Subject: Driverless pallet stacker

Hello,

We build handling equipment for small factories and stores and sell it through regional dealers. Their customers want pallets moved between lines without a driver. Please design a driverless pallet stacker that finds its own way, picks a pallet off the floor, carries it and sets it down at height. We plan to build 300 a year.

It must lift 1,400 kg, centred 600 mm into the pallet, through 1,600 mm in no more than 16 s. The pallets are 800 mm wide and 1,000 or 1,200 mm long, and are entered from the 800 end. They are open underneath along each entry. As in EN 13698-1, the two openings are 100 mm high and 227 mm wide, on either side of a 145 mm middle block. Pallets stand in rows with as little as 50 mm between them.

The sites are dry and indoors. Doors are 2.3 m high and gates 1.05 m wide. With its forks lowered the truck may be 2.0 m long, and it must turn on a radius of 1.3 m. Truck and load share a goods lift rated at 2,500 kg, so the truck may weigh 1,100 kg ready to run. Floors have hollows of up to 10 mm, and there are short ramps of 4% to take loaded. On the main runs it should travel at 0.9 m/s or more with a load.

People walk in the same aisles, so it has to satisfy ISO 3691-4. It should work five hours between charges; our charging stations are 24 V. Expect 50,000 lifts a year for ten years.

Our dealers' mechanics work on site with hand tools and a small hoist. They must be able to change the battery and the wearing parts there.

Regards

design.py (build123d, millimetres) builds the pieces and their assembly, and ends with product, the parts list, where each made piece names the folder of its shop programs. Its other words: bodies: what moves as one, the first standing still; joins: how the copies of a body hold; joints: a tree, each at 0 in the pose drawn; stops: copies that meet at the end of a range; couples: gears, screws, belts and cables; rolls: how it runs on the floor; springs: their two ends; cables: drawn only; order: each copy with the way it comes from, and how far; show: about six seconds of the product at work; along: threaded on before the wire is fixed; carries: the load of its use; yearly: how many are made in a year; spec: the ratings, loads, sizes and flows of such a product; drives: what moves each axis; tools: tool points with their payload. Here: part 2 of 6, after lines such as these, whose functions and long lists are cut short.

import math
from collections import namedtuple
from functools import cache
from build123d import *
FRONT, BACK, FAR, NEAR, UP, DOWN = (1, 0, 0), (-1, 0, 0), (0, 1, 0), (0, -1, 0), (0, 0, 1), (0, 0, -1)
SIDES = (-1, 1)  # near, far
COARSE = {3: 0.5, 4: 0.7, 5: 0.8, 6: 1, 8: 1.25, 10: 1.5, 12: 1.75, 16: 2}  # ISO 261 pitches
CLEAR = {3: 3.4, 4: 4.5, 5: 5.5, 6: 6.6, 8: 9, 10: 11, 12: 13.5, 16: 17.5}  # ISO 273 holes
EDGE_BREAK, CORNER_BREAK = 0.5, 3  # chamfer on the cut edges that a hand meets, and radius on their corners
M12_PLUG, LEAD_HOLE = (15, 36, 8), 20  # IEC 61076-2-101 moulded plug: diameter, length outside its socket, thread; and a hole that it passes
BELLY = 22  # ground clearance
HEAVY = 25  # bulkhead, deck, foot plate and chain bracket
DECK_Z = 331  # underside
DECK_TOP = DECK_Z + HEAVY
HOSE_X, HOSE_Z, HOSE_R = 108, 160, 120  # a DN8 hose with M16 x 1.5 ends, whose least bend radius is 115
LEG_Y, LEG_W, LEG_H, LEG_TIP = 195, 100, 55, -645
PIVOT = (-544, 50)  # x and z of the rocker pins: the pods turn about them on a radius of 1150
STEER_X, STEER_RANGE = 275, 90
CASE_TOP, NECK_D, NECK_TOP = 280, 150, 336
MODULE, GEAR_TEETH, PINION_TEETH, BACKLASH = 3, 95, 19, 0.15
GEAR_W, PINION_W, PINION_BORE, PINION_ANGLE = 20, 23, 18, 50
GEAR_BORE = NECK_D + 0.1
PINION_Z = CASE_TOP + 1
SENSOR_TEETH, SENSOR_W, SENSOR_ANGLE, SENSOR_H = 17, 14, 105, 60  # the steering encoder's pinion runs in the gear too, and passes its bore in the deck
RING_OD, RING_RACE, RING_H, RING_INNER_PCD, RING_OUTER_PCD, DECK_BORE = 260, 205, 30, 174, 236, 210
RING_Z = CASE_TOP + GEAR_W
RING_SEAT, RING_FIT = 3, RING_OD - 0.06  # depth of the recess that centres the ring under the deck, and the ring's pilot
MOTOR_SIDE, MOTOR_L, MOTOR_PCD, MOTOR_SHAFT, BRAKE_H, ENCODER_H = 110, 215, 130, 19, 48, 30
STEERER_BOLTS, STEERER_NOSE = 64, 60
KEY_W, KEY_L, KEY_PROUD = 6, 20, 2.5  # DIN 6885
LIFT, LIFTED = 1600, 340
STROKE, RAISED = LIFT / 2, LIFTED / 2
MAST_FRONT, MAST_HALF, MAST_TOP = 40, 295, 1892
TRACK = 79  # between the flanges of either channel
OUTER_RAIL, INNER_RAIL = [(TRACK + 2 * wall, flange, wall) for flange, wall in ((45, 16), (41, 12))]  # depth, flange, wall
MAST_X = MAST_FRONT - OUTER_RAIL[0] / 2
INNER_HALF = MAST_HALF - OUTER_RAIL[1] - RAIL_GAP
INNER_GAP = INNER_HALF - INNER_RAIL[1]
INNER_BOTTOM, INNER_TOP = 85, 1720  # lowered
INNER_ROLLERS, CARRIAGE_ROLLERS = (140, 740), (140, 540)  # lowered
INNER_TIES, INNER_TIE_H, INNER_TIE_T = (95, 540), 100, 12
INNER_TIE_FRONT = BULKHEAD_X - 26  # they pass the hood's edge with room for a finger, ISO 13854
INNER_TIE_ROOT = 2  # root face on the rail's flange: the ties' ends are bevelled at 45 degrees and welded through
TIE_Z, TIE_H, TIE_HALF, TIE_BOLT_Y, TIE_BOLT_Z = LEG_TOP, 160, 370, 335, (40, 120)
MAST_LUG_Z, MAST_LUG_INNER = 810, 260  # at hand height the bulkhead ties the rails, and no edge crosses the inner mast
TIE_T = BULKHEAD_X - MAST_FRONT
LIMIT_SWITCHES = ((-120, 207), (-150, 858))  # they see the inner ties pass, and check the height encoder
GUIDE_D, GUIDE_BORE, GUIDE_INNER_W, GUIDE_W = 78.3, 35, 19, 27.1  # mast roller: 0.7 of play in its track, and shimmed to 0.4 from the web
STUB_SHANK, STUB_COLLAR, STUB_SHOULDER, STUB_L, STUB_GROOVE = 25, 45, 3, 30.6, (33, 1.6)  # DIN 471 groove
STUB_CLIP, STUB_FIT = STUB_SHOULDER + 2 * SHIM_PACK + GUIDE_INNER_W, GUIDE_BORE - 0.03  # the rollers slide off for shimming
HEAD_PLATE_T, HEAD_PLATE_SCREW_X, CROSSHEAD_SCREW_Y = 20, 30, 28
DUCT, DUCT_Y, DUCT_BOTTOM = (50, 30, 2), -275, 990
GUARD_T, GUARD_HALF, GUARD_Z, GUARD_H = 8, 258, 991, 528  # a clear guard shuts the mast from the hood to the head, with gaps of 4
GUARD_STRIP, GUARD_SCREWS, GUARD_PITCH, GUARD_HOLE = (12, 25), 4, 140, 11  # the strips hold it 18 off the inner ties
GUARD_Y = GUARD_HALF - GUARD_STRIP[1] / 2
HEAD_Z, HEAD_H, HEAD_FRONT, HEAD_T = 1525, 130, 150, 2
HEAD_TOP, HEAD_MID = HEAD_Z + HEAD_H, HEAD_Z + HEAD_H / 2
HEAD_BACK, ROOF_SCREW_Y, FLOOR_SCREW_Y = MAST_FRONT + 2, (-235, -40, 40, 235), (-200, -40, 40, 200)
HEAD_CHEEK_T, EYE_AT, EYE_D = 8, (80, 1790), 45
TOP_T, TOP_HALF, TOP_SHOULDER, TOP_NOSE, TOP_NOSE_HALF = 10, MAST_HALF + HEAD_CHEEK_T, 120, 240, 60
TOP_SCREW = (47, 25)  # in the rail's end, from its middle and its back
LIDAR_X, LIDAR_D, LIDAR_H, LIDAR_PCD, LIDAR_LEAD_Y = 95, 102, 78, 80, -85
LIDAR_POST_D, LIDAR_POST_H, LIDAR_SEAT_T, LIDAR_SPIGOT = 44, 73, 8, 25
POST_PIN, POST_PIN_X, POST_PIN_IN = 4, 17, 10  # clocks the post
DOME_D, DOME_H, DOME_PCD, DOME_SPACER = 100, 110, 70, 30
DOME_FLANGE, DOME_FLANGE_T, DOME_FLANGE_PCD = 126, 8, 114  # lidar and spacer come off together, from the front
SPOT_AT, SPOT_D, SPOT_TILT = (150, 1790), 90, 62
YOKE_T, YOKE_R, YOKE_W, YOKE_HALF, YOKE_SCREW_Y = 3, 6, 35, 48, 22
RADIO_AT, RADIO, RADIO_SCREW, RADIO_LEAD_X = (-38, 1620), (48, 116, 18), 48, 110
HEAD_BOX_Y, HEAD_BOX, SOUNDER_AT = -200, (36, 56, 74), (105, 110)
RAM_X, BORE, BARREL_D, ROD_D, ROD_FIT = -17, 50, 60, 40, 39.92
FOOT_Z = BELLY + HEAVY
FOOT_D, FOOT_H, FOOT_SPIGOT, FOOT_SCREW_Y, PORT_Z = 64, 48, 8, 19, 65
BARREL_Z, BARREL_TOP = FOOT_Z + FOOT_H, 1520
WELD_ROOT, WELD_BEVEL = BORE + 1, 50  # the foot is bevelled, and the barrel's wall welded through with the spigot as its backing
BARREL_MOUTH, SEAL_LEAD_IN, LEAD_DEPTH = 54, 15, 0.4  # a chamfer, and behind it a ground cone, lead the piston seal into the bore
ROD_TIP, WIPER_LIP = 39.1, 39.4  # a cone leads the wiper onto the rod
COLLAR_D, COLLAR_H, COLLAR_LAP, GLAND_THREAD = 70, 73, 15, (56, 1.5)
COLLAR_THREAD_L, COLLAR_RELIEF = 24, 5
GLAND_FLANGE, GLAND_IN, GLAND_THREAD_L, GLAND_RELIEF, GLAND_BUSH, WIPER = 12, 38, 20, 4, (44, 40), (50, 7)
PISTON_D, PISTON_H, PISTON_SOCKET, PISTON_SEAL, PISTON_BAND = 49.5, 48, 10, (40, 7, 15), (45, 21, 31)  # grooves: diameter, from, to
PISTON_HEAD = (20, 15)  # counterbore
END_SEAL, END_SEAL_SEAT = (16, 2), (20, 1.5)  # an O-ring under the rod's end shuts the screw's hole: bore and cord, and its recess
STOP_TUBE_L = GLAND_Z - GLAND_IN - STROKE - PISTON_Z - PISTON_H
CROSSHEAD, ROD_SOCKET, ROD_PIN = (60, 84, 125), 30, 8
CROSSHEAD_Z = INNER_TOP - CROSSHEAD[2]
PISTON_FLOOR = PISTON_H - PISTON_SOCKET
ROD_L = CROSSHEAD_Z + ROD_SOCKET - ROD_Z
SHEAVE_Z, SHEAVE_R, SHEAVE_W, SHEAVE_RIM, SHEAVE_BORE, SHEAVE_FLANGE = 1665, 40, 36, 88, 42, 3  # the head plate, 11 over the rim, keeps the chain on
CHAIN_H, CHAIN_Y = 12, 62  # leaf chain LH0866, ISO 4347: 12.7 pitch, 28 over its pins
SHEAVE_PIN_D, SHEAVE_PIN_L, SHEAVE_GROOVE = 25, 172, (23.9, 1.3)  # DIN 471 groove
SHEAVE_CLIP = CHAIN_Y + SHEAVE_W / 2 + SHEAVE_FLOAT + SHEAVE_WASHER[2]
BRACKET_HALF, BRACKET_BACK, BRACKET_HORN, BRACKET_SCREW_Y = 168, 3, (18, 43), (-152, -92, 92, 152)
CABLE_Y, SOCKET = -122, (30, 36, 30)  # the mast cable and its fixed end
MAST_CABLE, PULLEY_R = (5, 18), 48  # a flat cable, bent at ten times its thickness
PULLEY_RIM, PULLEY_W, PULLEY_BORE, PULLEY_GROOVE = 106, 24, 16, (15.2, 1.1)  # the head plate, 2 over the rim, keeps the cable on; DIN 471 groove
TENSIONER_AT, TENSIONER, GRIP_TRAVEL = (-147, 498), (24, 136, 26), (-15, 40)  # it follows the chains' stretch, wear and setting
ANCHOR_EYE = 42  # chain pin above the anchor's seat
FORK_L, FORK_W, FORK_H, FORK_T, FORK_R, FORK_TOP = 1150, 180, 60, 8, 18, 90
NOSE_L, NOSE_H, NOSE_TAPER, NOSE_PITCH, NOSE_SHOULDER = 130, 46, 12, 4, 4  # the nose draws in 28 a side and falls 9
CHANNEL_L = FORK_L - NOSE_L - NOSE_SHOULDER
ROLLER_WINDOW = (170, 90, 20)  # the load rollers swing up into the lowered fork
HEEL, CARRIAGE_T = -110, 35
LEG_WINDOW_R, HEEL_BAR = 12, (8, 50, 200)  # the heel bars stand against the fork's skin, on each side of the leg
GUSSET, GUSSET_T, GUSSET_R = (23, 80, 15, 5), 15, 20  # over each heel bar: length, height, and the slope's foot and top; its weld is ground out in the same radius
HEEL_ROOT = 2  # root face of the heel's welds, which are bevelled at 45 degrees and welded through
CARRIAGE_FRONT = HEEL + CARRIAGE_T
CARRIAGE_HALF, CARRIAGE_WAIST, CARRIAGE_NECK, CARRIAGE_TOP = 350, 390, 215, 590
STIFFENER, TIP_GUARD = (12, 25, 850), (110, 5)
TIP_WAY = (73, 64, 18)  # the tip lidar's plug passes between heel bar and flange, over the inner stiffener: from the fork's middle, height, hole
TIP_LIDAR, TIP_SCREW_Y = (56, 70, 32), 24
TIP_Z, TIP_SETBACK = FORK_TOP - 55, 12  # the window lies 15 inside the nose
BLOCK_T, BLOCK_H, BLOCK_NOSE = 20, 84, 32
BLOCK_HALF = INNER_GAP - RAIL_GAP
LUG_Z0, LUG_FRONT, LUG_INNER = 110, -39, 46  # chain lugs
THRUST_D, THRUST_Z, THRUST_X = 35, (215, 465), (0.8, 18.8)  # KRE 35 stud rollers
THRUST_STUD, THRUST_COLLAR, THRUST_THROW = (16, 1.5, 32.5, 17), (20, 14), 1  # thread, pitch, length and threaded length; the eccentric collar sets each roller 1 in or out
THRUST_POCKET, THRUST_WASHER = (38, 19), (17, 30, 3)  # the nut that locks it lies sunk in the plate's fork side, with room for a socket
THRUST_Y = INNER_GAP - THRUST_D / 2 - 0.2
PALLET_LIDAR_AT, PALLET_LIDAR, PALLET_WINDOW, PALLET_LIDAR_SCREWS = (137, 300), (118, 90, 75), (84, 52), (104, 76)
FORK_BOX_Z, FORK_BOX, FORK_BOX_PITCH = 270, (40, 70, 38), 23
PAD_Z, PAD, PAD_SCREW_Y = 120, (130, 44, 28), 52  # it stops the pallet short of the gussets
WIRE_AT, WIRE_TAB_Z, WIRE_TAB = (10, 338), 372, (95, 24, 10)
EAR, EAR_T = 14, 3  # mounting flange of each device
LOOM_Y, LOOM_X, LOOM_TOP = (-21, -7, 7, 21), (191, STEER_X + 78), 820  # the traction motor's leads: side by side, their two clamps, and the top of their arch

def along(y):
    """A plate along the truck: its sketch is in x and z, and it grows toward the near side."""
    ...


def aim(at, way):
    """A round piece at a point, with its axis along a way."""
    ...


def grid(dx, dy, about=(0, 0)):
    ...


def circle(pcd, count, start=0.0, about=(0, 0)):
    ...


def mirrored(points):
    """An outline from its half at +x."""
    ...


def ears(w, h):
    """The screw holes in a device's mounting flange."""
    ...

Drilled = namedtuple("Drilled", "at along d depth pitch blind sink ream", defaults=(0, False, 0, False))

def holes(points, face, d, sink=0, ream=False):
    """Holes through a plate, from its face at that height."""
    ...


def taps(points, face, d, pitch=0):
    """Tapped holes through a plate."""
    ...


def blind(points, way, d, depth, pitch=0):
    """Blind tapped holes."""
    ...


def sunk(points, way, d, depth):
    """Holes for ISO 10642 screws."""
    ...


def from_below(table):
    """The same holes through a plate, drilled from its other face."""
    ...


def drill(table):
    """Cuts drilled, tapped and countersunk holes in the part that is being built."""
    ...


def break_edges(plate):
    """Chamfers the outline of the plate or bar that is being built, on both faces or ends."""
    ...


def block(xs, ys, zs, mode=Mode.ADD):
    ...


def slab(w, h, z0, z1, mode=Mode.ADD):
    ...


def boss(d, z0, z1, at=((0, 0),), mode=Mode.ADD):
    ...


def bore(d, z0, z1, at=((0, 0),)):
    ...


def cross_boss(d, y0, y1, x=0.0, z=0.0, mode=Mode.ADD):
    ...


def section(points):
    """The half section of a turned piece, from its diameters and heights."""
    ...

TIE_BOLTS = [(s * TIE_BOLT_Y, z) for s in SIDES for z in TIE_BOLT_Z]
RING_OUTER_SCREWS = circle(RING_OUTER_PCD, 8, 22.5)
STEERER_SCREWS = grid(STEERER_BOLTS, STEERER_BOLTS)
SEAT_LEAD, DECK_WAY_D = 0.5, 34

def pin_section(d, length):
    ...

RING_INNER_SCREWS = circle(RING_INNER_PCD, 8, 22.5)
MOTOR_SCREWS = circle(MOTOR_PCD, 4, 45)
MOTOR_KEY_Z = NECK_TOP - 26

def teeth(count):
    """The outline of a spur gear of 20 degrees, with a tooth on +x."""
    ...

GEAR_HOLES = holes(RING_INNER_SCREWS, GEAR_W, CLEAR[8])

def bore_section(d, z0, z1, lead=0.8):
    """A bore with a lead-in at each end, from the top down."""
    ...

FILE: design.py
def make_steering_gear():
    with BuildPart() as gear:
        extrude(teeth(GEAR_TEETH), amount=GEAR_W, dir=UP)
        revolve(section([(0, 0), (0, GEAR_W), *bore_section(GEAR_BORE, 0, GEAR_W)]), Axis.Z, mode=Mode.SUBTRACT)
        drill(GEAR_HOLES)
    return gear.part


PINION_KEYWAY = PINION_BORE / 2 + KEY_PROUD + 0.3


def make_steering_pinion():
    with BuildPart() as pinion:
        extrude(teeth(PINION_TEETH), amount=PINION_W, dir=UP)
        revolve(section([(0, 0), (0, PINION_W), *bore_section(PINION_BORE, 0, PINION_W, 0.5)]), Axis.Z, mode=Mode.SUBTRACT)
        block((0, PINION_KEYWAY), (-KEY_W / 2, KEY_W / 2), (0, PINION_W), Mode.SUBTRACT)
    return pinion.part


RING_STEP = DECK_Z + RING_SEAT - RING_Z - RING_H
RING_HOLES = taps(RING_OUTER_SCREWS, RING_H, 10)
RING_HEAD_SINK = 9


def make_slewing_inner_ring():
    ball = (RING_H + RING_STEP) / 2
    with BuildPart() as ring:
        revolve(section([(RING_RACE - 2, 0), (RING_RACE - 2, ball - 8), (RING_RACE + 13, ball), (RING_RACE - 2, ball + 8), (RING_RACE - 2, RING_H), *bore_section(GEAR_BORE, 0, RING_H)]), Axis.Z)
        bore(CLEAR[8], 0, RING_H, RING_INNER_SCREWS)
        bore(14, RING_H - RING_HEAD_SINK, RING_H, RING_INNER_SCREWS)
    return ring.part


def make_slewing_outer_ring():
    ball = (RING_H - RING_STEP) / 2
    with BuildPart() as ring:
        revolve(section([(RING_FIT, 0), (RING_FIT, RING_H - SEAT_LEAD), (RING_FIT - 2 * SEAT_LEAD, RING_H), (RING_RACE - 1.8, RING_H), (RING_RACE - 1.8, ball + 8), (RING_RACE + 13.2, ball), (RING_RACE - 1.8, ball - 8), (RING_RACE - 1.8, 0)]), Axis.Z)
        drill(RING_HOLES)
    return ring.part


MOTOR_FLANGE, MOTOR_BOX = 12, (96, 130, 195)  # terminal box: reach, bottom, top
LOOM_CLAMP = (18, 60, 12)  # a split gland for four leads


def make_traction_stator():
    with BuildPart() as stator:
        slab(MOTOR_SIDE, MOTOR_SIDE, 0, MOTOR_L)
        chamfer(stator.edges().filter_by(Axis.Z), 4)
        with Locations(*[(x * 1.12, y * 1.12, MOTOR_FLANGE) for x, y in MOTOR_SCREWS]):
            Box(30, 30, MOTOR_L, align=(Align.CENTER, Align.CENTER, Align.MIN), mode=Mode.SUBTRACT)  # room for the screws
        with Locations(*[(x, s * MOTOR_SIDE / 2, MOTOR_L / 2) for x in range(-24, 25, 12) for s in SIDES]):
            Box(5, 10, MOTOR_L - 60, mode=Mode.SUBTRACT)  # cooling grooves
        block((MOTOR_SIDE / 2, MOTOR_BOX[0]), (-32, 32), MOTOR_BOX[1:])
        with Locations((LOOM_X[1] - STEER_X, 0, MOTOR_BOX[2])):
            Box(*LOOM_CLAMP, align=(Align.CENTER, Align.CENTER, Align.MIN))
        boss(94.95, -5, 0)
        bore(62, 24, MOTOR_L - 24)
        bore(25.05, -5, MOTOR_L)
        bore(CLEAR[8], 0, MOTOR_FLANGE, MOTOR_SCREWS)
    return stator.part


def key_outline(length):
    with BuildSketch() as outline:
        SlotOverall(length, KEY_W)
    return outline.sketch


def key_seat(shaft_d, z):
    """The floor of a keyway on a shaft's +x side."""
    return Plane((shaft_d / 2 + KEY_PROUD - KEY_W, 0, z), UP, FRONT).location


def make_traction_rotor():
    with BuildPart() as rotor:
        boss(MOTOR_SHAFT, -40, -5)
        boss(25, -5, MOTOR_L)
        boss(60.5, 24.1, MOTOR_L - 24.1)
        boss(20, MOTOR_L, MOTOR_L + BRAKE_H)
        boss(84, MOTOR_L + 0.1, MOTOR_L + 9)  # brake disc
        boss(8, MOTOR_L + BRAKE_H, MOTOR_L + BRAKE_H + 14)
        boss(44, MOTOR_L + BRAKE_H + 12, MOTOR_L + BRAKE_H + 14)  # encoder disc
        extrude(key_seat(MOTOR_SHAFT, MOTOR_KEY_Z - NECK_TOP) * key_outline(KEY_L), amount=KEY_W, mode=Mode.SUBTRACT)
    return rotor.part


def make_traction_brake():
    with BuildPart() as brake:
        boss(108, 0, BRAKE_H)
        chamfer(brake.edges().group_by(Axis.Z)[-1], 3)
        bore(88, 0, 9.2)
        bore(22, 0, BRAKE_H)
    return brake.part


def make_traction_encoder():
    with BuildPart() as encoder:
        boss(58, 0, ENCODER_H)
        fillet(encoder.edges().group_by(Axis.Z)[-1], 4)
        bore(50, 0, 20)
    return encoder.part


STEERER_FLANGE, STEERER_GEARS, STEERER_L, STEERER_SHAFT = 10, 95, 205, PINION_Z - DECK_TOP
STEERER_SHOULDER, STEERER_PLUG = STEERER_SHAFT + PINION_W, (42, 175)  # the plug's reach and height
STEERER_HOLES = [Drilled((0, 0, STEERER_SHAFT + 0.5), UP, 6, 16, COARSE[6])]


def make_steering_motor():
    with BuildPart() as motor:
        slab(78, 78, 0, STEERER_FLANGE)
        chamfer(motor.edges().filter_by(Axis.Z), 2)
        boss(72, 0, STEERER_GEARS)
        boss(STEERER_NOSE - 0.04, STEERER_SHOULDER + 2, 0)  # pilot
        chamfer(motor.edges().group_by(Axis.Z)[0], 1)
        with BuildSketch(Plane.XY.offset(STEERER_GEARS)):
            RectangleRounded(60, 60, 9)
        extrude(amount=STEERER_L - STEERER_GEARS)
        block((-12, 12), (30, STEERER_PLUG[0]), (STEERER_PLUG[1] - 15, STEERER_PLUG[1] + 15))
        bore(25.05, STEERER_SHOULDER, 0)
        bore(50, 0, 20)
        bore(CLEAR[6], 0, STEERER_FLANGE, STEERER_SCREWS)
    return motor.part


def make_steering_output():
    with BuildPart() as shaft:
        boss(PINION_BORE - 0.02, STEERER_SHAFT + 0.5, STEERER_SHOULDER)
        boss(25, STEERER_SHOULDER, 0.05)
        boss(49, 0.05, 19.95)  # planet carrier
        extrude(key_seat(PINION_BORE, STEERER_SHAFT + PINION_W / 2) * key_outline(KEY_L), amount=KEY_W, mode=Mode.SUBTRACT)
        drill(STEERER_HOLES)
    return shaft.part


SENSOR_Z, SENSOR_SHAFT = CASE_TOP + (GEAR_W - SENSOR_W) / 2 - DECK_TOP, 12


def make_steering_encoder():
    with BuildPart() as encoder:
        slab(78, 78, 0, STEERER_FLANGE)
        chamfer(encoder.edges().filter_by(Axis.Z), 2)
        boss(58, 0, SENSOR_H)
        fillet(encoder.edges().group_by(Axis.Z)[-1], 3)
        boss(12, SENSOR_H, SENSOR_H + 12)  # socket
        boss(STEERER_NOSE - 0.04, STEERER_SHOULDER + 2, 0)  # pilot
        chamfer(encoder.edges().group_by(Axis.Z)[0], 1)
        bore(SENSOR_SHAFT + 0.05, STEERER_SHOULDER, 0)
        bore(40, 0, 8)
        bore(CLEAR[6], 0, STEERER_FLANGE, STEERER_SCREWS)
    return encoder.part


def make_encoder_pinion():
    with BuildPart() as pinion:
        extrude(Pos(0, 0, SENSOR_Z) * teeth(SENSOR_TEETH), amount=SENSOR_W, dir=UP)
        boss(SENSOR_SHAFT, SENSOR_Z, 0.05)
        boss(39, 0.05, 7.95)  # code disc
    return pinion.part


@cache
def make_key():
    with BuildPart() as key:
        extrude(key_outline(KEY_L), amount=KEY_W)
        chamfer(key.edges().filter_by(Plane.XY), 0.3)
    return key.part


# Mast
def channel(depth, flange, wall):
    with BuildSketch() as rail:
        Rectangle(depth, flange, align=(Align.CENTER, Align.MIN))
        with Locations((0, wall)):
            Rectangle(depth - 2 * wall, flange, align=(Align.CENTER, Align.MIN), mode=Mode.SUBTRACT)
    return rail.sketch


OUTER_L, INNER_L = MAST_TOP - BELLY, INNER_TOP - INNER_BOTTOM
OUTER_RAIL_HOLES = blind([(s * TOP_SCREW[0], TOP_SCREW[1], OUTER_L) for s in SIDES], DOWN, 8, 18)
OVERRUN = 25  # the cylinder ends the lift; two M12 heads so far beyond keep the carriage in its rails
CARRIAGE_STOP = CARRIAGE_ROLLERS[1] + LIFT - STROKE + OVERRUN + (GUIDE_D + 18) / 2
INNER_RAIL_HOLES = [
    Drilled((0, 0, CARRIAGE_STOP - INNER_BOTTOM), FAR, 12, INNER_RAIL[2], COARSE[12]),
    *[Drilled((0, 0, z - INNER_BOTTOM), FAR, STUB_SHANK, INNER_RAIL[2]) for z in INNER_ROLLERS],
    *blind([(s * HEAD_PLATE_SCREW_X, INNER_RAIL[2] / 2, INNER_L) for s in SIDES], DOWN, 6, 18),
]


def make_outer_rail():
    with BuildPart() as rail:
        extrude(channel(*OUTER_RAIL), amount=OUTER_L)
        break_edges(rail)
        drill(OUTER_RAIL_HOLES)
    return rail.part


def make_inner_rail():
    with BuildPart() as rail:
        extrude(channel(*INNER_RAIL), amount=INNER_L)
        drill(INNER_RAIL_HOLES)
    return rail.part


def make_mast_tie():
    with BuildPart() as tie:
        with BuildSketch():
            RectangleRounded(2 * TIE_HALF, TIE_H, 10, align=(Align.CENTER, Align.MIN))
            with Locations(*TIE_BOLTS):
                Circle(9, mode=Mode.SUBTRACT)
            with Locations((LIMIT_SWITCHES[0][0], TIE_H)):
                SlotCenterToCenter(2 * (TIE_Z + TIE_H - LIMIT_SWITCHES[0][1]), 20, rotation=90, mode=Mode.SUBTRACT)  # for the lower lift switch
        extrude(amount=TIE_T)
    return tie.part


def make_mast_lug():
    with BuildPart() as lug:
        with BuildSketch():
            with Locations(((MAST_LUG_INNER + TIE_HALF) / 2, 0)):
                RectangleRounded(TIE_HALF - MAST_LUG_INNER, TIE_H, 10)
            with Locations(*[(TIE_BOLT_Y, z - TIE_H / 2) for z in TIE_BOLT_Z]):
                Circle(9, mode=Mode.SUBTRACT)
        extrude(amount=TIE_T)
    return lug.part


DOME_SCREWS, DOME_FLANGE_SCREWS = circle(DOME_PCD, 4, 45), circle(DOME_FLANGE_PCD, 4, 45)
BRACKET_MID = HEAD_Z + HEAVY / 2
SOCKET_LEAD_Z = HEAD_Z + HEAVY + SOCKET[2] - 7
HEAD_BOX_SCREWS = [(HEAD_BOX_Y + y, HEAD_MID + z) for y, z in ears(*HEAD_BOX[:2])]
HEAD_TIE_HOLES = [
    *holes([(y, BRACKET_MID) for y in BRACKET_SCREW_Y], TIE_T, CLEAR[12]),
    *holes([(CABLE_Y, SOCKET_LEAD_Z)], TIE_T, LEAD_HOLE),
    *taps([(y, HEAD_MID + z) for y, z in DOME_FLANGE_SCREWS], TIE_T, 5),
    *taps(HEAD_BOX_SCREWS, TIE_T, 4),
    *blind([(y, HEAD_TOP, TIE_T / 2) for y in ROOF_SCREW_Y], NEAR, 5, 12),
    *blind([(y, HEAD_Z, TIE_T / 2) for y in FLOOR_SCREW_Y], FAR, 5, 12),
]


def make_head_tie():
    with BuildPart() as tie:
        block((-MAST_HALF, MAST_HALF), (HEAD_Z, HEAD_TOP), (0, TIE_T))
        drill(HEAD_TIE_HOLES)
    return tie.part


RADIO_SCREWS = [(RADIO_AT[0], RADIO_AT[1] + s * RADIO_SCREW) for s in SIDES]
HEAD_CHEEK_HOLES = taps(RADIO_SCREWS, HEAD_CHEEK_T, 4)
MAST_BACK, HEAD_LOW = MAST_X - OUTER_RAIL[0] / 2, HEAD_Z - HEAD_T
HEAD_CHEEK = [(MAST_BACK, HEAD_LOW), (HEAD_FRONT, HEAD_LOW), (HEAD_FRONT, MAST_TOP - 60), (TOP_SHOULDER, MAST_TOP), (MAST_BACK, MAST_TOP)]


def head_cheek_outline():
    with BuildSketch() as cheek:
        Polygon(*HEAD_CHEEK, align=None)
        with Locations(EYE_AT):
            Circle(EYE_D / 2, mode=Mode.SUBTRACT)  # lifting eye
    return cheek.sketch


def make_far_head_cheek():
    with BuildPart() as cheek:
        extrude(head_cheek_outline(), amount=HEAD_CHEEK_T)
        chamfer(cheek.edges().filter_by(Plane.XY), EDGE_BREAK)  # the outline, and the eye for a sling
    return cheek.part


def make_near_head_cheek():
    with BuildPart() as cheek:
        add(make_far_head_cheek())
        bore(LEAD_HOLE, 0, HEAD_CHEEK_T, [(RADIO_LEAD_X, RADIO_AT[1])])
        drill(HEAD_CHEEK_HOLES)
    return cheek.part


DUCT_L, DUCT_R = HEAD_Z - HEAD_T - 4 - DUCT_BOTTOM, 4


def make_cable_duct():
    with BuildPart() as duct:
        with BuildSketch():
            RectangleRounded(DUCT[0], DUCT[1], DUCT_R)
            RectangleRounded(DUCT[0] - 2 * DUCT[2], DUCT[1] - 2 * DUCT[2], DUCT_R - DUCT[2], mode=Mode.SUBTRACT)
        extrude(amount=DUCT_L)
    return duct.part


GUARD_SCREW_Z = [GUARD_H / 2 + (k - (GUARD_SCREWS - 1) / 2) * GUARD_PITCH for k in range(GUARD_SCREWS)]
GUARD_STRIP_HOLES = [Drilled((GUARD_STRIP[0] / 2, 0, z), BACK, 6, GUARD_STRIP[0], COARSE[6]) for z in GUARD_SCREW_Z]
GUARD_HOLES = [Drilled((GUARD_T / 2, s * GUARD_Y, z), BACK, GUARD_HOLE, GUARD_T) for s in SIDES for z in GUARD_SCREW_Z]


def make_guard_strip():
    with BuildPart() as strip:
        slab(*GUARD_STRIP, 0, GUARD_H)
        drill(GUARD_STRIP_HOLES)
    return strip.part


def make_mast_guard():
    with BuildPart() as guard:
        slab(GUARD_T, 2 * GUARD_HALF, 0, GUARD_H)
        drill(GUARD_HOLES)
    return guard.part


INNER_TIE_BEVEL = INNER_TIE_FRONT - (MAST_X + TRACK / 2) - INNER_TIE_ROOT


def inner_tie_outline():
    with BuildSketch() as face:
        Rectangle(2 * INNER_GAP, INNER_TIE_H, align=(Align.CENTER, Align.MIN))
    return face.sketch


def make_inner_tie():
    with BuildPart() as tie:
        extrude(inner_tie_outline(), amount=INNER_TIE_T)
        chamfer(tie.edges().filter_by(Axis.Y).group_by(Axis.Z)[-1], INNER_TIE_BEVEL)
    return tie.part


STUB_SECTION = [
    (0, -INNER_RAIL[2] + 2), (STUB_SHANK - 2.1, -INNER_RAIL[2] + 2), (STUB_SHANK - 0.1, -INNER_RAIL[2] + 3), (STUB_SHANK - 0.1, 0),
    (STUB_COLLAR, 0), (STUB_COLLAR, STUB_SHOULDER), (STUB_FIT, STUB_SHOULDER),
    (STUB_FIT, STUB_CLIP), (STUB_GROOVE[0], STUB_CLIP), (STUB_GROOVE[0], STUB_CLIP + STUB_GROOVE[1]), (STUB_FIT, STUB_CLIP + STUB_GROOVE[1]),
    (STUB_FIT, STUB_L - 0.8), (STUB_FIT - 1.6, STUB_L), (0, STUB_L),
]


@cache
def make_roller_stub():
    with BuildPart() as stub:
        revolve(section(STUB_SECTION), Axis.Z)
    return stub.part


@cache
def make_guide_roller():
    with BuildPart() as roller:
        boss(GUIDE_D, 0.5, 0.5 + GUIDE_W)
        fillet(roller.edges().filter_by(GeomType.CIRCLE), 3)
        bore(50, 0, 0.5 + GUIDE_W)
        bore(60, 5, GUIDE_INNER_W - 5)  # race
    return roller.part


@cache
def make_guide_roller_inner():
    with BuildPart() as ring:
        boss(49.9, 0, GUIDE_INNER_W)
        boss(59.9, 5.05, GUIDE_INNER_W - 5.05)
        bore(GUIDE_BORE, 0, GUIDE_INNER_W)
    return ring.part


HEAD_PLATE_SCREWS = grid(2 * HEAD_PLATE_SCREW_X, 2 * INNER_HALF - INNER_RAIL[2], (MAST_X, 0))
CROSSHEAD_SCREWS = [(RAM_X, s * CROSSHEAD_SCREW_Y) for s in SIDES]
HEAD_PLATE_HOLES = [*holes(HEAD_PLATE_SCREWS, HEAD_PLATE_T, CLEAR[6]), *holes(CROSSHEAD_SCREWS, HEAD_PLATE_T, CLEAR[10])]


def head_plate_outline():
    with BuildSketch() as plan:
        with Locations((MAST_X, 0)):
            RectangleRounded(INNER_RAIL[0], 2 * INNER_HALF + 4, 5)
    return plan.sketch


def make_inner_head_plate():
    with BuildPart() as plate:
        extrude(head_plate_outline(), amount=HEAD_PLATE_T)
        break_edges(plate)
        drill(HEAD_PLATE_HOLES)
    return plate.part


CHAIN_X = RAM_X + SHEAVE_R
SOCKET_SCREWS = [(0, s * (SOCKET[1] / 2 - 4)) for s in SIDES]
BRACKET_HOLES = [
    *holes([(CHAIN_X, s * CHAIN_Y) for s in SIDES], HEAVY, 16.5),
    *blind([(MAST_FRONT, y, HEAVY / 2) for y in BRACKET_SCREW_Y], BACK, 12, 24),
    *blind([(CHAIN_X + x, CABLE_Y + y, HEAVY) for x, y in SOCKET_SCREWS], DOWN, 4, 10),
]


def bracket_outline():
    horn = [(BRACKET_BACK + 1, CHAIN_Y), (RAM_X - BRACKET_HORN[0], BRACKET_HORN[1])]
    with BuildSketch() as plan:
        with Locations((BRACKET_BACK, 0)):
            Rectangle(MAST_FRONT - BRACKET_BACK, 2 * BRACKET_HALF, align=(Align.MIN, Align.CENTER))
        Polygon(*[(x, s * y) for s, (x, y) in zip((1, 1, -1, -1), horn + horn[::-1])], align=None)
        with Locations((RAM_X, 0)):
            Circle(COLLAR_D / 2 + 1, mode=Mode.SUBTRACT)  # steadies the cylinder's head, and lets it line up with the crosshead
    return plan.sketch


def make_anchor_bracket():
    with BuildPart() as bracket:
        extrude(bracket_outline(), amount=HEAVY)
        break_edges(bracket)
        drill(BRACKET_HOLES)
    return bracket.part


# Cylinder
FOOT_TOP = FOOT_H + FOOT_SPIGOT
WELD_SLOPE, LEAD_SLOPE = [math.tan(math.radians(angle)) for angle in (WELD_BEVEL, SEAL_LEAD_IN)]
FOOT_SECTION = [
    (0, 0), (FOOT_D - 2, 0), (FOOT_D, 1), (FOOT_D, FOOT_H - (FOOT_D - WELD_ROOT) / 2 * WELD_SLOPE), (WELD_ROOT, FOOT_H),
    (BORE - 0.3, FOOT_H), (BORE - 0.3, FOOT_TOP - 1), (BORE - 2.3, FOOT_TOP), (0, FOOT_TOP),
]
PORT_FACE, PORT_SPOT, PORT_DEPTH, SEAL_T = FOOT_D / 2 - 3, 25, 13, 1.5  # spot face for a bonded seal
FOOT_HOLES = [
    Drilled((0, 0, FOOT_TOP), DOWN, 12, FOOT_TOP + FOOT_Z - PORT_Z + 7, blind=True),
    Drilled((PORT_FACE, 0, PORT_Z - FOOT_Z), BACK, 8, PORT_FACE, blind=True),
    *blind([(PORT_FACE, 0, PORT_Z - FOOT_Z)], BACK, 16, PORT_DEPTH, pitch=1.5),  # oil port M16 x 1.5
    *blind([(0, s * FOOT_SCREW_Y, 0) for s in SIDES], UP, 8, 17),
]


def make_cylinder_foot():
    with BuildPart() as foot:
        revolve(section(FOOT_SECTION), Axis.Z)
        with BuildSketch(Plane.YZ.offset(PORT_FACE)):
            with Locations((0, PORT_Z - FOOT_Z)):
                Circle(PORT_SPOT / 2)
        extrude(amount=FOOT_D, mode=Mode.SUBTRACT)
        drill(FOOT_HOLES)
    return foot.part


BARREL_L = BARREL_TOP - BARREL_Z
MOUTH_EDGE, LEAD_RISE = BARREL_L - (BARREL_MOUTH - BORE) / 2, LEAD_DEPTH / (1 - LEAD_SLOPE)
BARREL_CONE = [(BORE + 2 * LEAD_RISE, MOUTH_EDGE + LEAD_RISE), (BORE, MOUTH_EDGE - LEAD_DEPTH / LEAD_SLOPE)]


def make_cylinder_barrel():
    with BuildPart() as barrel:
        revolve(section([(BORE, 0), (BARREL_D, 0), (BARREL_D, BARREL_L), (BARREL_MOUTH, BARREL_L), *BARREL_CONE]), Axis.Z)  # hydraulic tube, sold honed to H8
    return barrel.part


def make_breather():
    with BuildPart() as breather:
        add(make_nut(5, 8, 3))
        boss(5, -4, 3)
        boss(7, 3, 6)  # sintered disc
        bore(2.5, -4, 3)
    return breather.part


COLLAR_CORE, COLLAR_SOCKET = GLAND_THREAD[0] - GLAND_THREAD[1], BARREL_D + 0.3
COLLAR_RELIEF_Z = COLLAR_H - COLLAR_THREAD_L - COLLAR_RELIEF
COLLAR_SECTION = [
    (COLLAR_D - 2, 0), (COLLAR_D, 1), (COLLAR_D, COLLAR_H - 1), (COLLAR_D - 2, COLLAR_H),
    (GLAND_THREAD[0] + 1, COLLAR_H), (GLAND_THREAD[0], COLLAR_H - 0.5), (GLAND_THREAD[0], COLLAR_H - COLLAR_THREAD_L),
    (GLAND_THREAD[0] + 1, COLLAR_H - COLLAR_THREAD_L), (GLAND_THREAD[0] + 1, COLLAR_RELIEF_Z), (COLLAR_CORE, COLLAR_RELIEF_Z),
    (COLLAR_CORE, COLLAR_LAP), (COLLAR_SOCKET, COLLAR_LAP), (COLLAR_SOCKET, 0.5), (COLLAR_SOCKET + 1, 0),
]
BREATHER = Location((0, 0, COLLAR_LAP + 10), (0, 0, 150)) * aim((COLLAR_D / 2, 0, 0), FRONT)  # vents the room round the rod, where the seal passes no wall
COLLAR_HOLES = [Drilled(tuple(BREATHER.position), tuple(-Plane(BREATHER).z_dir), 5, (COLLAR_D - COLLAR_CORE) / 2 + 1, COARSE[5])]


def make_cylinder_collar():
    with BuildPart() as collar:
        revolve(section(COLLAR_SECTION), Axis.Z)
        drill(COLLAR_HOLES)
    return collar.part


GLAND_NOSE = GLAND_THREAD[0] - 2.5
GLAND_SECTION = [
    (GLAND_NOSE - 2, -GLAND_IN), (GLAND_NOSE, 1 - GLAND_IN), (GLAND_NOSE, -GLAND_THREAD_L - 1.25), (GLAND_THREAD[0], -GLAND_THREAD_L), (GLAND_THREAD[0], -GLAND_RELIEF),
    (GLAND_NOSE, -GLAND_RELIEF), (GLAND_NOSE, 0), (COLLAR_D, 0), (COLLAR_D, GLAND_FLANGE - 1), (COLLAR_D - 2, GLAND_FLANGE),
    (WIPER[0] + 1, GLAND_FLANGE), (WIPER[0], GLAND_FLANGE - 0.5), (WIPER[0], GLAND_FLANGE - WIPER[1]), (GLAND_BUSH[0], GLAND_FLANGE - WIPER[1]),
    (GLAND_BUSH[0], 3 - GLAND_IN), (ROD_D + 1, 3 - GLAND_IN), (ROD_D + 1, -GLAND_IN),
]
GLAND_HOLES = [Drilled((x, y, GLAND_FLANGE), DOWN, 5, 6, blind=True) for x, y in circle(60, 2, 90)]  # for a pin spanner


def make_cylinder_gland():
    with BuildPart() as gland:
        revolve(section(GLAND_SECTION), Axis.Z)
        drill(GLAND_HOLES)
    return gland.part


def groove(outside, d, z0, z1):
    return [(outside, z0), (d, z0), (d, z1), (outside, z1)]

PISTON_SECTION = [
    (PISTON_D - 2, 0), (PISTON_D, 1), *groove(PISTON_D, *PISTON_SEAL), *groove(PISTON_D, *PISTON_BAND), (PISTON_D, PISTON_H - 0.5), (PISTON_D - 1, PISTON_H),
    (ROD_D + 1.1, PISTON_H), (ROD_D + 0.1, PISTON_H - 0.5), (ROD_D + 0.1, PISTON_FLOOR),
    (END_SEAL_SEAT[0], PISTON_FLOOR), (END_SEAL_SEAT[0], PISTON_FLOOR - END_SEAL_SEAT[1]), (CLEAR[12], PISTON_FLOOR - END_SEAL_SEAT[1]),
    (CLEAR[12], PISTON_HEAD[1]), PISTON_HEAD, (PISTON_HEAD[0], 0),
]


def make_piston():
    with BuildPart() as piston:
        revolve(section(PISTON_SECTION), Axis.Z)
    return piston.part


def make_piston_seal():
    inner, height, lip = PISTON_SEAL[0], 7, 0.8
    with BuildPart() as seal:
        revolve(section([(inner - lip, 0), (inner + 3, 0), ((inner + BORE) / 2, 4), (BORE - 3, 0), (BORE + lip, 0), (BORE, height), (inner, height)]), Axis.Z)
    return seal.part


def make_rod_end_seal():
    with BuildPart() as ring:
        Torus(sum(END_SEAL) / 2, END_SEAL[1] / 2)
    return ring.part


TUBE_PIN, TUBE_PIN_Z = 6, 50  # the pin through the stop tube
ROD_HOLES = [
    *blind([(0, 0, 0)], UP, 12, 26),
    Drilled((ROD_D / 2, 0, PISTON_SOCKET + TUBE_PIN_Z), BACK, TUBE_PIN, ROD_D),
    *[Drilled((s * ROD_D / 2, 0, ROD_L - ROD_SOCKET / 2), (-s, 0, 0), ROD_PIN, ROD_D / 2 + 1, sink=ROD_PIN + 2) for s in SIDES],  # countersunk: the wiper passes over it
]
ROD_CONES = [[(ROD_TIP, 0), (ROD_FIT, (ROD_FIT - ROD_TIP) / 2)], [(ROD_FIT, ROD_L - (ROD_FIT - ROD_TIP) / 2 / LEAD_SLOPE), (ROD_TIP, ROD_L)]]
ROD_SECTION = [(0, 0), *ROD_CONES[0], *ROD_CONES[1], (0, ROD_L)]


def make_piston_rod():
    with BuildPart() as rod:
        revolve(section(ROD_SECTION), Axis.Z)
        drill(ROD_HOLES)
    return rod.part


STOP_TUBE = (48, 3.5)
STOP_TUBE_HOLES = [Drilled((STOP_TUBE[0] / 2, 0, TUBE_PIN_Z), BACK, TUBE_PIN, STOP_TUBE[0])]


def make_stop_tube():
    with BuildPart() as tube:
        boss(STOP_TUBE[0], 0, STOP_TUBE_L)
        bore(STOP_TUBE[0] - 2 * STOP_TUBE[1], 0, STOP_TUBE_L)
        drill(STOP_TUBE_HOLES)
    return tube.part


CROSSHEAD_HOLES = [
    Drilled((0, CROSSHEAD[1] / 2, SHEAVE_Z - CROSSHEAD_Z), NEAR, SHEAVE_PIN_D, CROSSHEAD[1], ream=True),
    Drilled((CROSSHEAD[0] / 2, 0, ROD_SOCKET / 2), BACK, ROD_PIN, CROSSHEAD[0]),
    *blind([(0, y, CROSSHEAD[2]) for _, y in CROSSHEAD_SCREWS], DOWN, 10, 22),
]
CROSSHEAD_BORE = ROD_D + 0.1


def make_crosshead():
    with BuildPart() as crosshead:
        slab(*CROSSHEAD[:2], 0, CROSSHEAD[2])
        revolve(section([(0, 0), (CROSSHEAD_BORE + 2, 0), (CROSSHEAD_BORE, 1), (CROSSHEAD_BORE, ROD_SOCKET), (0, ROD_SOCKET)]), Axis.Z, mode=Mode.SUBTRACT)
        drill(CROSSHEAD_HOLES)
    return crosshead.part


SHEAVE_PIN_FIT, SHEAVE_PIN_SEAT = SHEAVE_PIN_D + 0.02, SHEAVE_PIN_D - 0.01  # pressed in the crosshead; g5 under the inner rings, whose load stands still
SHEAVE_PIN_MIDDLE = [(SHEAVE_PIN_L + s * CROSSHEAD[1]) / 2 for s in SIDES]
SHEAVE_PIN_GROOVES = [(SHEAVE_GROOVE[0], z, z + SHEAVE_GROOVE[1]) for z in (SHEAVE_PIN_L / 2 - SHEAVE_CLIP - SHEAVE_GROOVE[1], SHEAVE_PIN_L / 2 + SHEAVE_CLIP)]
PULLEY_FIT, PULLEY_NECK, PULLEY_PLAY = PULLEY_BORE - 0.15, 22, 0.3
PULLEY_SHOULDER = SHEAVE_PIN_L / 2 - CABLE_Y - PULLEY_W / 2 - PULLEY_PLAY
PULLEY_CLIP = PULLEY_SHOULDER + PULLEY_W + 2 * PULLEY_PLAY
SHEAVE_PIN_END = round(PULLEY_CLIP + 4)
PULLEY_PIN_GROOVE = (PULLEY_GROOVE[0], PULLEY_CLIP, PULLEY_CLIP + PULLEY_GROOVE[1])
PULLEY_NOSE = [(PULLEY_NECK, SHEAVE_PIN_L), (PULLEY_NECK, PULLEY_SHOULDER), (PULLEY_FIT, PULLEY_SHOULDER), (PULLEY_FIT, SHEAVE_PIN_END - 1), (PULLEY_FIT - 2, SHEAVE_PIN_END)]


def make_sheave_pin():
    plain = pin_section(SHEAVE_PIN_SEAT, SHEAVE_PIN_L)
    far, near = [groove(SHEAVE_PIN_SEAT, *g) for g in SHEAVE_PIN_GROOVES]
    seats = [*plain[:3], *far, *groove(SHEAVE_PIN_SEAT, SHEAVE_PIN_FIT, *SHEAVE_PIN_MIDDLE), *near, *plain[3:5]]
    with BuildPart() as pin:
        revolve(section([*seats, *PULLEY_NOSE[:3], *groove(PULLEY_FIT, *PULLEY_PIN_GROOVE), *PULLEY_NOSE[3:], (0, SHEAVE_PIN_END)]), Axis.Z)
    return pin.part


def make_cable_pulley():
    with BuildPart() as pulley:
        boss(PULLEY_RIM, -PULLEY_W / 2, PULLEY_W / 2)
        bore(PULLEY_BORE, -PULLEY_W / 2, PULLEY_W / 2)
        with BuildSketch(Plane.XZ):
            with Locations((PULLEY_RIM / 2, 0)):
                RectangleRounded(PULLEY_RIM - 2 * PULLEY_R + MAST_CABLE[0], MAST_CABLE[1] + 1, 2)
        revolve(axis=Axis.Z, mode=Mode.SUBTRACT)
    return pulley.part


SHEAVE_SEAT = SHEAVE_BORE - 0.02  # N6
SHEAVE_TREAD = (2 * SHEAVE_R - CHAIN_H, SHEAVE_FLANGE, SHEAVE_W - SHEAVE_FLANGE)
SHEAVE_SECTION = [(SHEAVE_RIM - 2, 0), (SHEAVE_RIM, 1), *groove(SHEAVE_RIM, *SHEAVE_TREAD), (SHEAVE_RIM, SHEAVE_W - 1), (SHEAVE_RIM - 2, SHEAVE_W), *bore_section(SHEAVE_SEAT, 0, SHEAVE_W, 0.5)]


def make_sheave():
    with BuildPart() as sheave:
        revolve(section(SHEAVE_SECTION), Axis.Z)
    return sheave.part


ANCHOR_SHANK = (18, -HEAVY - 27)  # the two anchors of a chain take up more than a pair of links


@cache
def make_chain_anchor():
    with BuildPart() as anchor:
        boss(16, *ANCHOR_SHANK)
        with BuildSketch(Plane.XZ):
            with Locations((0, ANCHOR_SHANK[0])):
                Rectangle(20, ANCHOR_EYE - ANCHOR_SHANK[0], align=(Align.CENTER, Align.MIN))
            with Locations((0, ANCHOR_EYE)):
                Circle(10)
        extrude(amount=13, both=True)
        with Locations(*[(0, k * 8.5, ANCHOR_EYE) for k in (-1, 0, 1)]):
            Box(24, 4.5, 24, mode=Mode.SUBTRACT)  # slots for the chain's plates
        cross_boss(5, -15, 15, z=ANCHOR_EYE)  # chain pin
    return anchor.part


VALVE_SEAT = PORT_FACE + SEAL_T
VALVE_TIP = VALVE_SEAT - 12
VALVE_L, ELBOW_L = HOSE_X - RAM_X, 33
HOSE_SLOPE = (HOSE_Z - PORT_Z) / LEG_Y  # the swivel elbow aims the hose through the web, so that it has one bend


def make_burst_valve():
    """Along z from the cylinder's axis; the elbow's outlet points to +x."""
    with BuildPart() as valve:
        boss(16, VALVE_TIP, VALVE_SEAT)
        boss(22, VALVE_SEAT, VALVE_SEAT + 6)
        boss(20, VALVE_SEAT, VALVE_L - 10)
        slab(22, 22, VALVE_L - 11, VALVE_L + 11)
        with BuildSketch(Plane.YZ.offset(11)):
            with Locations((0, VALVE_L)):
                RegularPolygon(12, 6)
        extrude(amount=22)
        bore(8, VALVE_TIP, VALVE_L)
        drill([Drilled((ELBOW_L, 0, VALVE_L), BACK, 8, 37)])
    return valve.part


# Carriage and forks
THRUST_AT = [(s * THRUST_Y, z) for s in SIDES for z in THRUST_Z]
PALLET_LIDAR_AT_SCREWS = grid(*PALLET_LIDAR_SCREWS, PALLET_LIDAR_AT)
FORK_BOX_SCREWS = [(CABLE_Y + z, FORK_BOX_Z + y) for y, z in ears(*FORK_BOX[:2])]
PAD_SCREWS = [(s * PAD_SCREW_Y / 2, PAD_Z) for s in SIDES]
TENSIONER_SCREWS = [(TENSIONER_AT[0] + y, TENSIONER_AT[1] + z) for y, z in ears(*TENSIONER[:2])]
FORK_SIDE_HOLES = [
    *sunk([(*p, 0) for p in PALLET_LIDAR_AT_SCREWS], UP, 5, CARRIAGE_T),
    *blind([(*p, 0) for p in PAD_SCREWS], UP, 4, 14),
    *from_below(holes([(0, PAD_Z)], CARRIAGE_T, LEAD_HOLE)),
]
MAST_SIDE_HOLES = [
    *holes(THRUST_AT, CARRIAGE_T, THRUST_COLLAR[0], ream=True),
    *blind([(*p, CARRIAGE_T) for p in FORK_BOX_SCREWS + TENSIONER_SCREWS], DOWN, 4, 12),
    *holes([(s * (LEG_Y - TIP_WAY[0]), TIP_WAY[1]) for s in SIDES], CARRIAGE_T, TIP_WAY[2]),
]
CARRIAGE_HOLES = FORK_SIDE_HOLES + MAST_SIDE_HOLES
FORK_INSIDE, FORK_FLAT = FORK_W - 2 * FORK_T, FORK_W / 2 - FORK_T - FORK_R
LEG_WINDOW = 2 * (FORK_FLAT - HEEL_BAR[0])  # the heel bars bear on the plate beside it
FORK_BEVEL, BAR_BEVEL, GUSSET_BEVEL = FORK_T - HEEL_ROOT, HEEL_BAR[0] - HEEL_ROOT, (GUSSET_T - HEEL_ROOT) / 2


def carriage_outline():
    low = FORK_TOP - FORK_H
    with BuildSketch() as front:
        Polygon(*mirrored([(CARRIAGE_HALF, low), (CARRIAGE_HALF, CARRIAGE_WAIST), (CARRIAGE_NECK + 60, CARRIAGE_WAIST), (CARRIAGE_NECK, CARRIAGE_TOP)]), align=None)
        fillet(front.vertices().group_by(Axis.Y)[-1], 20)
        fillet(front.vertices().filter_by(lambda v: abs(v.X) > CARRIAGE_HALF - 0.1), CORNER_BREAK)
        with Locations(*[(s * LEG_Y, low) for s in SIDES]):
            RectangleRounded(LEG_WINDOW, 2 * (FORK_H - FORK_T), LEG_WINDOW_R, mode=Mode.SUBTRACT)  # over the legs
        with Locations(PALLET_LIDAR_AT):
            RectangleRounded(*PALLET_WINDOW, 10, mode=Mode.SUBTRACT)
    return front.sketch


def make_carriage_plate():
    with BuildPart() as plate:
        extrude(carriage_outline(), amount=CARRIAGE_T)
        bore(THRUST_POCKET[0], 0, THRUST_POCKET[1], THRUST_AT)
        sides = plate.faces().filter_by(Axis.Z).sort_by(Axis.Z)
        chamfer(sides[0].edges() + sides[-1].edges(), EDGE_BREAK)  # the outline, the lidar's window and the pockets' rims
        drill(CARRIAGE_HOLES)
    return plate.part


@cache
def make_fork():
    """The heel is at x = 0 and the top at z = 0."""
    with BuildPart() as fork:
        with BuildSketch(Plane.YZ):
            RectangleRounded(FORK_W, 4 * FORK_H, FORK_R + FORK_T, align=(Align.CENTER, Align.MAX))
            with Locations((0, -FORK_T)):
                RectangleRounded(FORK_INSIDE, 3 * FORK_H, FORK_R, align=(Align.CENTER, Align.MAX), mode=Mode.SUBTRACT)
            Rectangle(FORK_W, 2 * FORK_H, mode=Mode.INTERSECT)
        extrude(amount=-CHANNEL_L)
        for end, bevel in ((-1, FORK_BEVEL), (0, EDGE_BREAK)):  # round the outside: the heel's weld bevel, and the nose's end
            chamfer([e for e in fork.edges().group_by(Axis.X)[end] if e.center().Z > 0.1 - FORK_T or abs(e.center().Y) > FORK_W / 2 - 0.1], bevel)
        with BuildSketch():
            with Locations((PIVOT[0] - HEEL, 0)):
                RectangleRounded(*ROLLER_WINDOW)
        extrude(amount=-FORK_T, mode=Mode.SUBTRACT)
        window = [edge for face in fork.faces().filter_by(Axis.Z) for wire in face.inner_wires() for edge in wire.edges()]
        chamfer([*window, *fork.edges().group_by(Axis.Z)[0].filter_by(Axis.X)], EDGE_BREAK)  # and both sides of each flange's foot
    return fork.part


NOSE_SIDE = NOSE_L / math.cos(math.radians(NOSE_TAPER))
NOSE_FOLD = Location((0, FORK_FLAT, 0), (0, 0, NOSE_TAPER))  # where the far flange leaves the top: x runs back along the bend
NOSE_TOP = [(0, 0), (0, FORK_FLAT), (-NOSE_L, FORK_FLAT - NOSE_L * math.tan(math.radians(NOSE_TAPER))), (-NOSE_L, 0)]
NOSE = Location((-CHANNEL_L - FORK_T * math.sin(math.radians(NOSE_PITCH)), 0, 0), (0, -NOSE_PITCH, 0))  # on its fork: the joint opens outward for the weld


@cache
def make_fork_nose():
    """The root is at x = 0 and the top at z = 0."""
    bend = FORK_R + FORK_T
    with BuildPart() as part:
        with BuildSketch():
            Polygon(*NOSE_TOP, align=None)
        extrude(amount=FORK_T, dir=DOWN)
        with BuildSketch(Plane(NOSE_FOLD * Plane.YZ.location)):
            with Locations((0, -bend)):
                Circle(bend)
                Circle(FORK_R, mode=Mode.SUBTRACT)
                Rectangle(bend, bend, align=Align.MIN, mode=Mode.INTERSECT)
        extrude(amount=-NOSE_SIDE)
        with BuildSketch(Plane(NOSE_FOLD * along(bend))):
            Polygon((0, -bend), (-NOSE_SIDE, -bend), (-NOSE_SIDE, -NOSE_H), (0, -FORK_H), align=None)
        extrude(amount=FORK_T)
        mirror(about=Plane.XZ)
    return part.part


@cache
def make_heel_bar():
    """The heel is at z = 0, and the bevel on +x faces the leg."""
    with BuildPart() as bar:
        slab(*HEEL_BAR[:2], 0, HEEL_BAR[2])
        chamfer(bar.edges().group_by(Axis.Z)[0].sort_by(Axis.X)[-1], BAR_BEVEL)
    return bar.part


def gusset_outline():
    """The plate is at x = 0, and the fork's top at y = 0."""
    length, height, foot, top = GUSSET
    with BuildSketch() as side:
        Polygon((0, -1), (0, height), (-top, height), (-foot, 0), (-2 * length, 0), (-2 * length, -1), align=None)
        fillet(side.vertices().sort_by_distance((-foot, 0, 0))[0], GUSSET_R)
        Rectangle(length, height, align=(Align.MAX, Align.MIN), mode=Mode.INTERSECT)
    return side.sketch


@cache
def make_heel_gusset():
    with BuildPart() as gusset:
        extrude(gusset_outline(), amount=GUSSET_T, dir=UP)
        with BuildSketch(Plane.YZ):
            with Locations((0, 0), (0, GUSSET_T)):
                RegularPolygon(GUSSET_BEVEL, 4)  # weld bevels
        extrude(amount=-GUSSET[0], mode=Mode.SUBTRACT)
    return gusset.part


def make_fork_stiffener():
    with BuildPart() as bar:
        slab(*STIFFENER[:2], 0, STIFFENER[2])
    return bar.part


TIP_SCREWS = [(0, s * TIP_SCREW_Y) for s in SIDES]
TIP_GUARD_HOLES = sunk([(TIP_SETBACK, y, 0) for _, y in TIP_SCREWS], UP, 4, TIP_GUARD[1])
TIP_GUARD_HALF = 65.7  # between the nose's flanges, at the guard's middle


def make_tip_guard():
    half, flare = TIP_GUARD[0] / 2, math.tan(math.radians(NOSE_TAPER))
    with BuildPart() as guard:
        with BuildSketch():
            Polygon(*[(k * half, s * (TIP_GUARD_HALF + k * half * flare)) for k, s in ((-1, -1), (1, -1), (1, 1), (-1, 1))], align=None)
        extrude(amount=TIP_GUARD[1])
        drill(TIP_GUARD_HOLES)
    return guard.part


BLOCK_HOLES = holes([(MAST_X, 0)], BLOCK_T, STUB_SHANK)


def make_roller_block():
    with BuildPart() as part:
        with BuildSketch() as side:
            with Locations((CARRIAGE_FRONT, 0)):
                Rectangle(MAST_X + BLOCK_NOSE - CARRIAGE_FRONT, BLOCK_H, align=(Align.MIN, Align.CENTER))
            fillet(side.vertices().group_by(Axis.X)[-1], BLOCK_NOSE - 4)
        extrude(amount=BLOCK_T)
        drill(BLOCK_HOLES)
    return part.part


LUG_L, LUG_DEEP = BLOCK_HALF - BLOCK_T - LUG_INNER, LUG_FRONT - CARRIAGE_FRONT
LUG_HOLES = holes([(RAM_X - SHEAVE_R - CARRIAGE_FRONT, CHAIN_Y - LUG_INNER)], HEAVY, 16.5)


def make_chain_lug():
    with BuildPart() as lug:
        block((0, LUG_DEEP), (0, LUG_L), (0, HEAVY))
        drill(LUG_HOLES)
    return lug.part


WIRE_TAB_HOLES = holes([(WIRE_AT[0] - CARRIAGE_FRONT, 0)], WIRE_TAB[2], 5)


def make_wire_tab():
    with BuildPart() as tab:
        with BuildSketch() as plan:
            Rectangle(*WIRE_TAB[:2], align=(Align.MIN, Align.CENTER))
            fillet(plan.vertices().group_by(Axis.X)[-1], 8)
        extrude(amount=WIRE_TAB[2])
        drill(WIRE_TAB_HOLES)
    return tab.part


THRUST_RACE, THRUST_FLANGE = 20, 27.6


@cache
def make_thrust_stud():
    """In the middle of its setting; a key at either end holds it while the nut is tightened."""
    d, _, length, _ = THRUST_STUD
    top = THRUST_X[1] + THRUST_X[0]
    with BuildPart() as stud:
        boss(d, -length, 0)
        boss(THRUST_COLLAR[0] - 0.03, -THRUST_COLLAR[1], 0, [(0, -THRUST_THROW)])  # eccentric collar
        chamfer(stud.edges().filter_by_position(Axis.Z, -length, -THRUST_COLLAR[1]).filter_by(GeomType.CIRCLE).sort_by(SortBy.RADIUS)[-1], 0.5)
        boss(THRUST_RACE - 0.05, 0, top)
        boss(THRUST_FLANGE, 0, THRUST_X[0] - 0.1)
        boss(THRUST_FLANGE, THRUST_X[1] + 0.1, top)
        with BuildSketch(Plane.XY.offset(top), Plane.XY.offset(-length)):
            RegularPolygon(4, 6, major_radius=False)
        extrude(amount=6, both=True, mode=Mode.SUBTRACT)
    return stud.part


TENSIONER_LUG, TENSIONER_ROD, TENSIONER_AXIS, GRIP_H = 8, 8, 15, 20
TENSIONER_ROOM = TENSIONER[1] / 2 - TENSIONER_LUG
GRIP_LOW = -TENSIONER_ROOM - GRIP_TRAVEL[0]
GRIP_SPRING = (13, 16, TENSIONER_ROOM - GRIP_LOW - GRIP_H)  # bore, outside and fitted length; 110 free at 1.6 N/mm, it pulls the cable with 40 N
CABLE_DOWN_X = RAM_X - PULLEY_R


def make_tensioner_case():
    w, h, d = TENSIONER
    with BuildPart() as case:
        add(flanged_case(w, h, d))
        block((-w, w), (-TENSIONER_ROOM, TENSIONER_ROOM), (EAR_T, d), Mode.SUBTRACT)
        cross_boss(TENSIONER_ROD, -TENSIONER_ROOM, TENSIONER_ROOM, z=TENSIONER_AXIS)
        cross_boss(GRIP_SPRING[0] - 1, GRIP_LOW + GRIP_H + GRIP_TRAVEL[1], TENSIONER_ROOM, z=TENSIONER_AXIS)  # stop
    return case.part


def make_tensioner_grip():
    cable = CABLE_Y - TENSIONER_AT[0]
    with BuildPart() as grip:
        block((-TENSIONER[0] / 2, cable + MAST_CABLE[1] / 2 + 4), (GRIP_LOW, GRIP_LOW + GRIP_H), (EAR_T + 0.2, TENSIONER[2] - 2))
        cross_boss(TENSIONER_ROD + 0.2, -TENSIONER_ROOM, TENSIONER_ROOM, z=TENSIONER_AXIS, mode=Mode.SUBTRACT)
        with Locations((cable, 0, CABLE_DOWN_X - CARRIAGE_FRONT)):
            Box(MAST_CABLE[1], TENSIONER[1], MAST_CABLE[0], mode=Mode.SUBTRACT)  # its jaws, shut on the cable
    return grip.part


# Head and covers
TOP_SCREWS = grid(2 * TOP_SCREW[0], 2 * (MAST_HALF - TOP_SCREW[1]), (MAST_X, 0))
YOKE_SCREWS = [(SPOT_AT[0], s * YOKE_SCREW_Y) for s in SIDES]
TOP_PLATE_HOLES = [*holes(TOP_SCREWS, TOP_T, CLEAR[8]), *taps(YOKE_SCREWS, TOP_T, 6), *holes([(LIDAR_X + POST_PIN_X, 0)], TOP_T, POST_PIN + 0.2)]


def top_outline():
    gap = MAST_HALF - OUTER_RAIL[1] + 2
    half = [(MAST_FRONT + 4, gap), (MAST_BACK, gap), (MAST_BACK, TOP_HALF), (TOP_SHOULDER, TOP_HALF), (TOP_NOSE, TOP_NOSE_HALF)]
    with BuildSketch() as plan:
        Polygon(*[(x, -y) for x, y in half], *reversed(half), align=None)
        fillet(plan.vertices().filter_by_position(Axis.X, TOP_SHOULDER, TOP_NOSE), 40)
        fillet(plan.vertices().group_by(Axis.X)[0], CORNER_BREAK)
        with Locations((LIDAR_X, 0)):
            Circle(LIDAR_SPIGOT / 2 + 0.15, mode=Mode.SUBTRACT)
        with Locations((LIDAR_X, LIDAR_LEAD_Y)):
            Circle(LEAD_HOLE / 2, mode=Mode.SUBTRACT)
    return plan.sketch


def make_top_plate():
    with BuildPart() as plate:
        extrude(top_outline(), amount=TOP_T)
        break_edges(plate)
        drill(TOP_PLATE_HOLES)
    return plate.part


LIDAR_SCREWS = circle(LIDAR_PCD, 4, 45)
LIDAR_POST_SECTION = [
    (0, 1 - TOP_T), (LIDAR_SPIGOT - 2, 1 - TOP_T), (LIDAR_SPIGOT, 2 - TOP_T), (LIDAR_SPIGOT, 0), (LIDAR_POST_D, 0), (LIDAR_POST_D, LIDAR_POST_H - LIDAR_SEAT_T - 8),
    (LIDAR_POST_D + 16, LIDAR_POST_H - LIDAR_SEAT_T), (LIDAR_D - 4, LIDAR_POST_H - LIDAR_SEAT_T), (LIDAR_D - 4, LIDAR_POST_H - 1), (LIDAR_D - 6, LIDAR_POST_H), (0, LIDAR_POST_H),
]
LIDAR_POST_HOLES = [
    *blind([(0, 0, 1 - TOP_T)], UP, 10, 24),
    *[Drilled((*p, LIDAR_POST_H), DOWN, CLEAR[4], LIDAR_SEAT_T) for p in LIDAR_SCREWS],
    Drilled((POST_PIN_X, 0, 0), UP, POST_PIN, POST_PIN_IN + 1, blind=True),
]


def make_lidar_post():
    with BuildPart() as post:
        revolve(section(LIDAR_POST_SECTION), Axis.Z)
        drill(LIDAR_POST_HOLES)
    return post.part


SPACER_BORE, DOME_SPACER_D = 25, 90
DOME_SPACER_SECTION = [
    (DOME_FLANGE - 2, 0), (DOME_FLANGE, 1), (DOME_FLANGE, DOME_FLANGE_T), (DOME_SPACER_D, DOME_FLANGE_T),
    (DOME_SPACER_D, DOME_SPACER - 1), (DOME_SPACER_D - 2, DOME_SPACER), (SPACER_BORE, DOME_SPACER), (SPACER_BORE, 0),
]
DOME_SPACER_HOLES = [*sunk([(*p, 0) for p in DOME_SCREWS], UP, 5, DOME_SPACER), *[Drilled((*p, 0), UP, CLEAR[5], DOME_FLANGE_T) for p in DOME_FLANGE_SCREWS]]
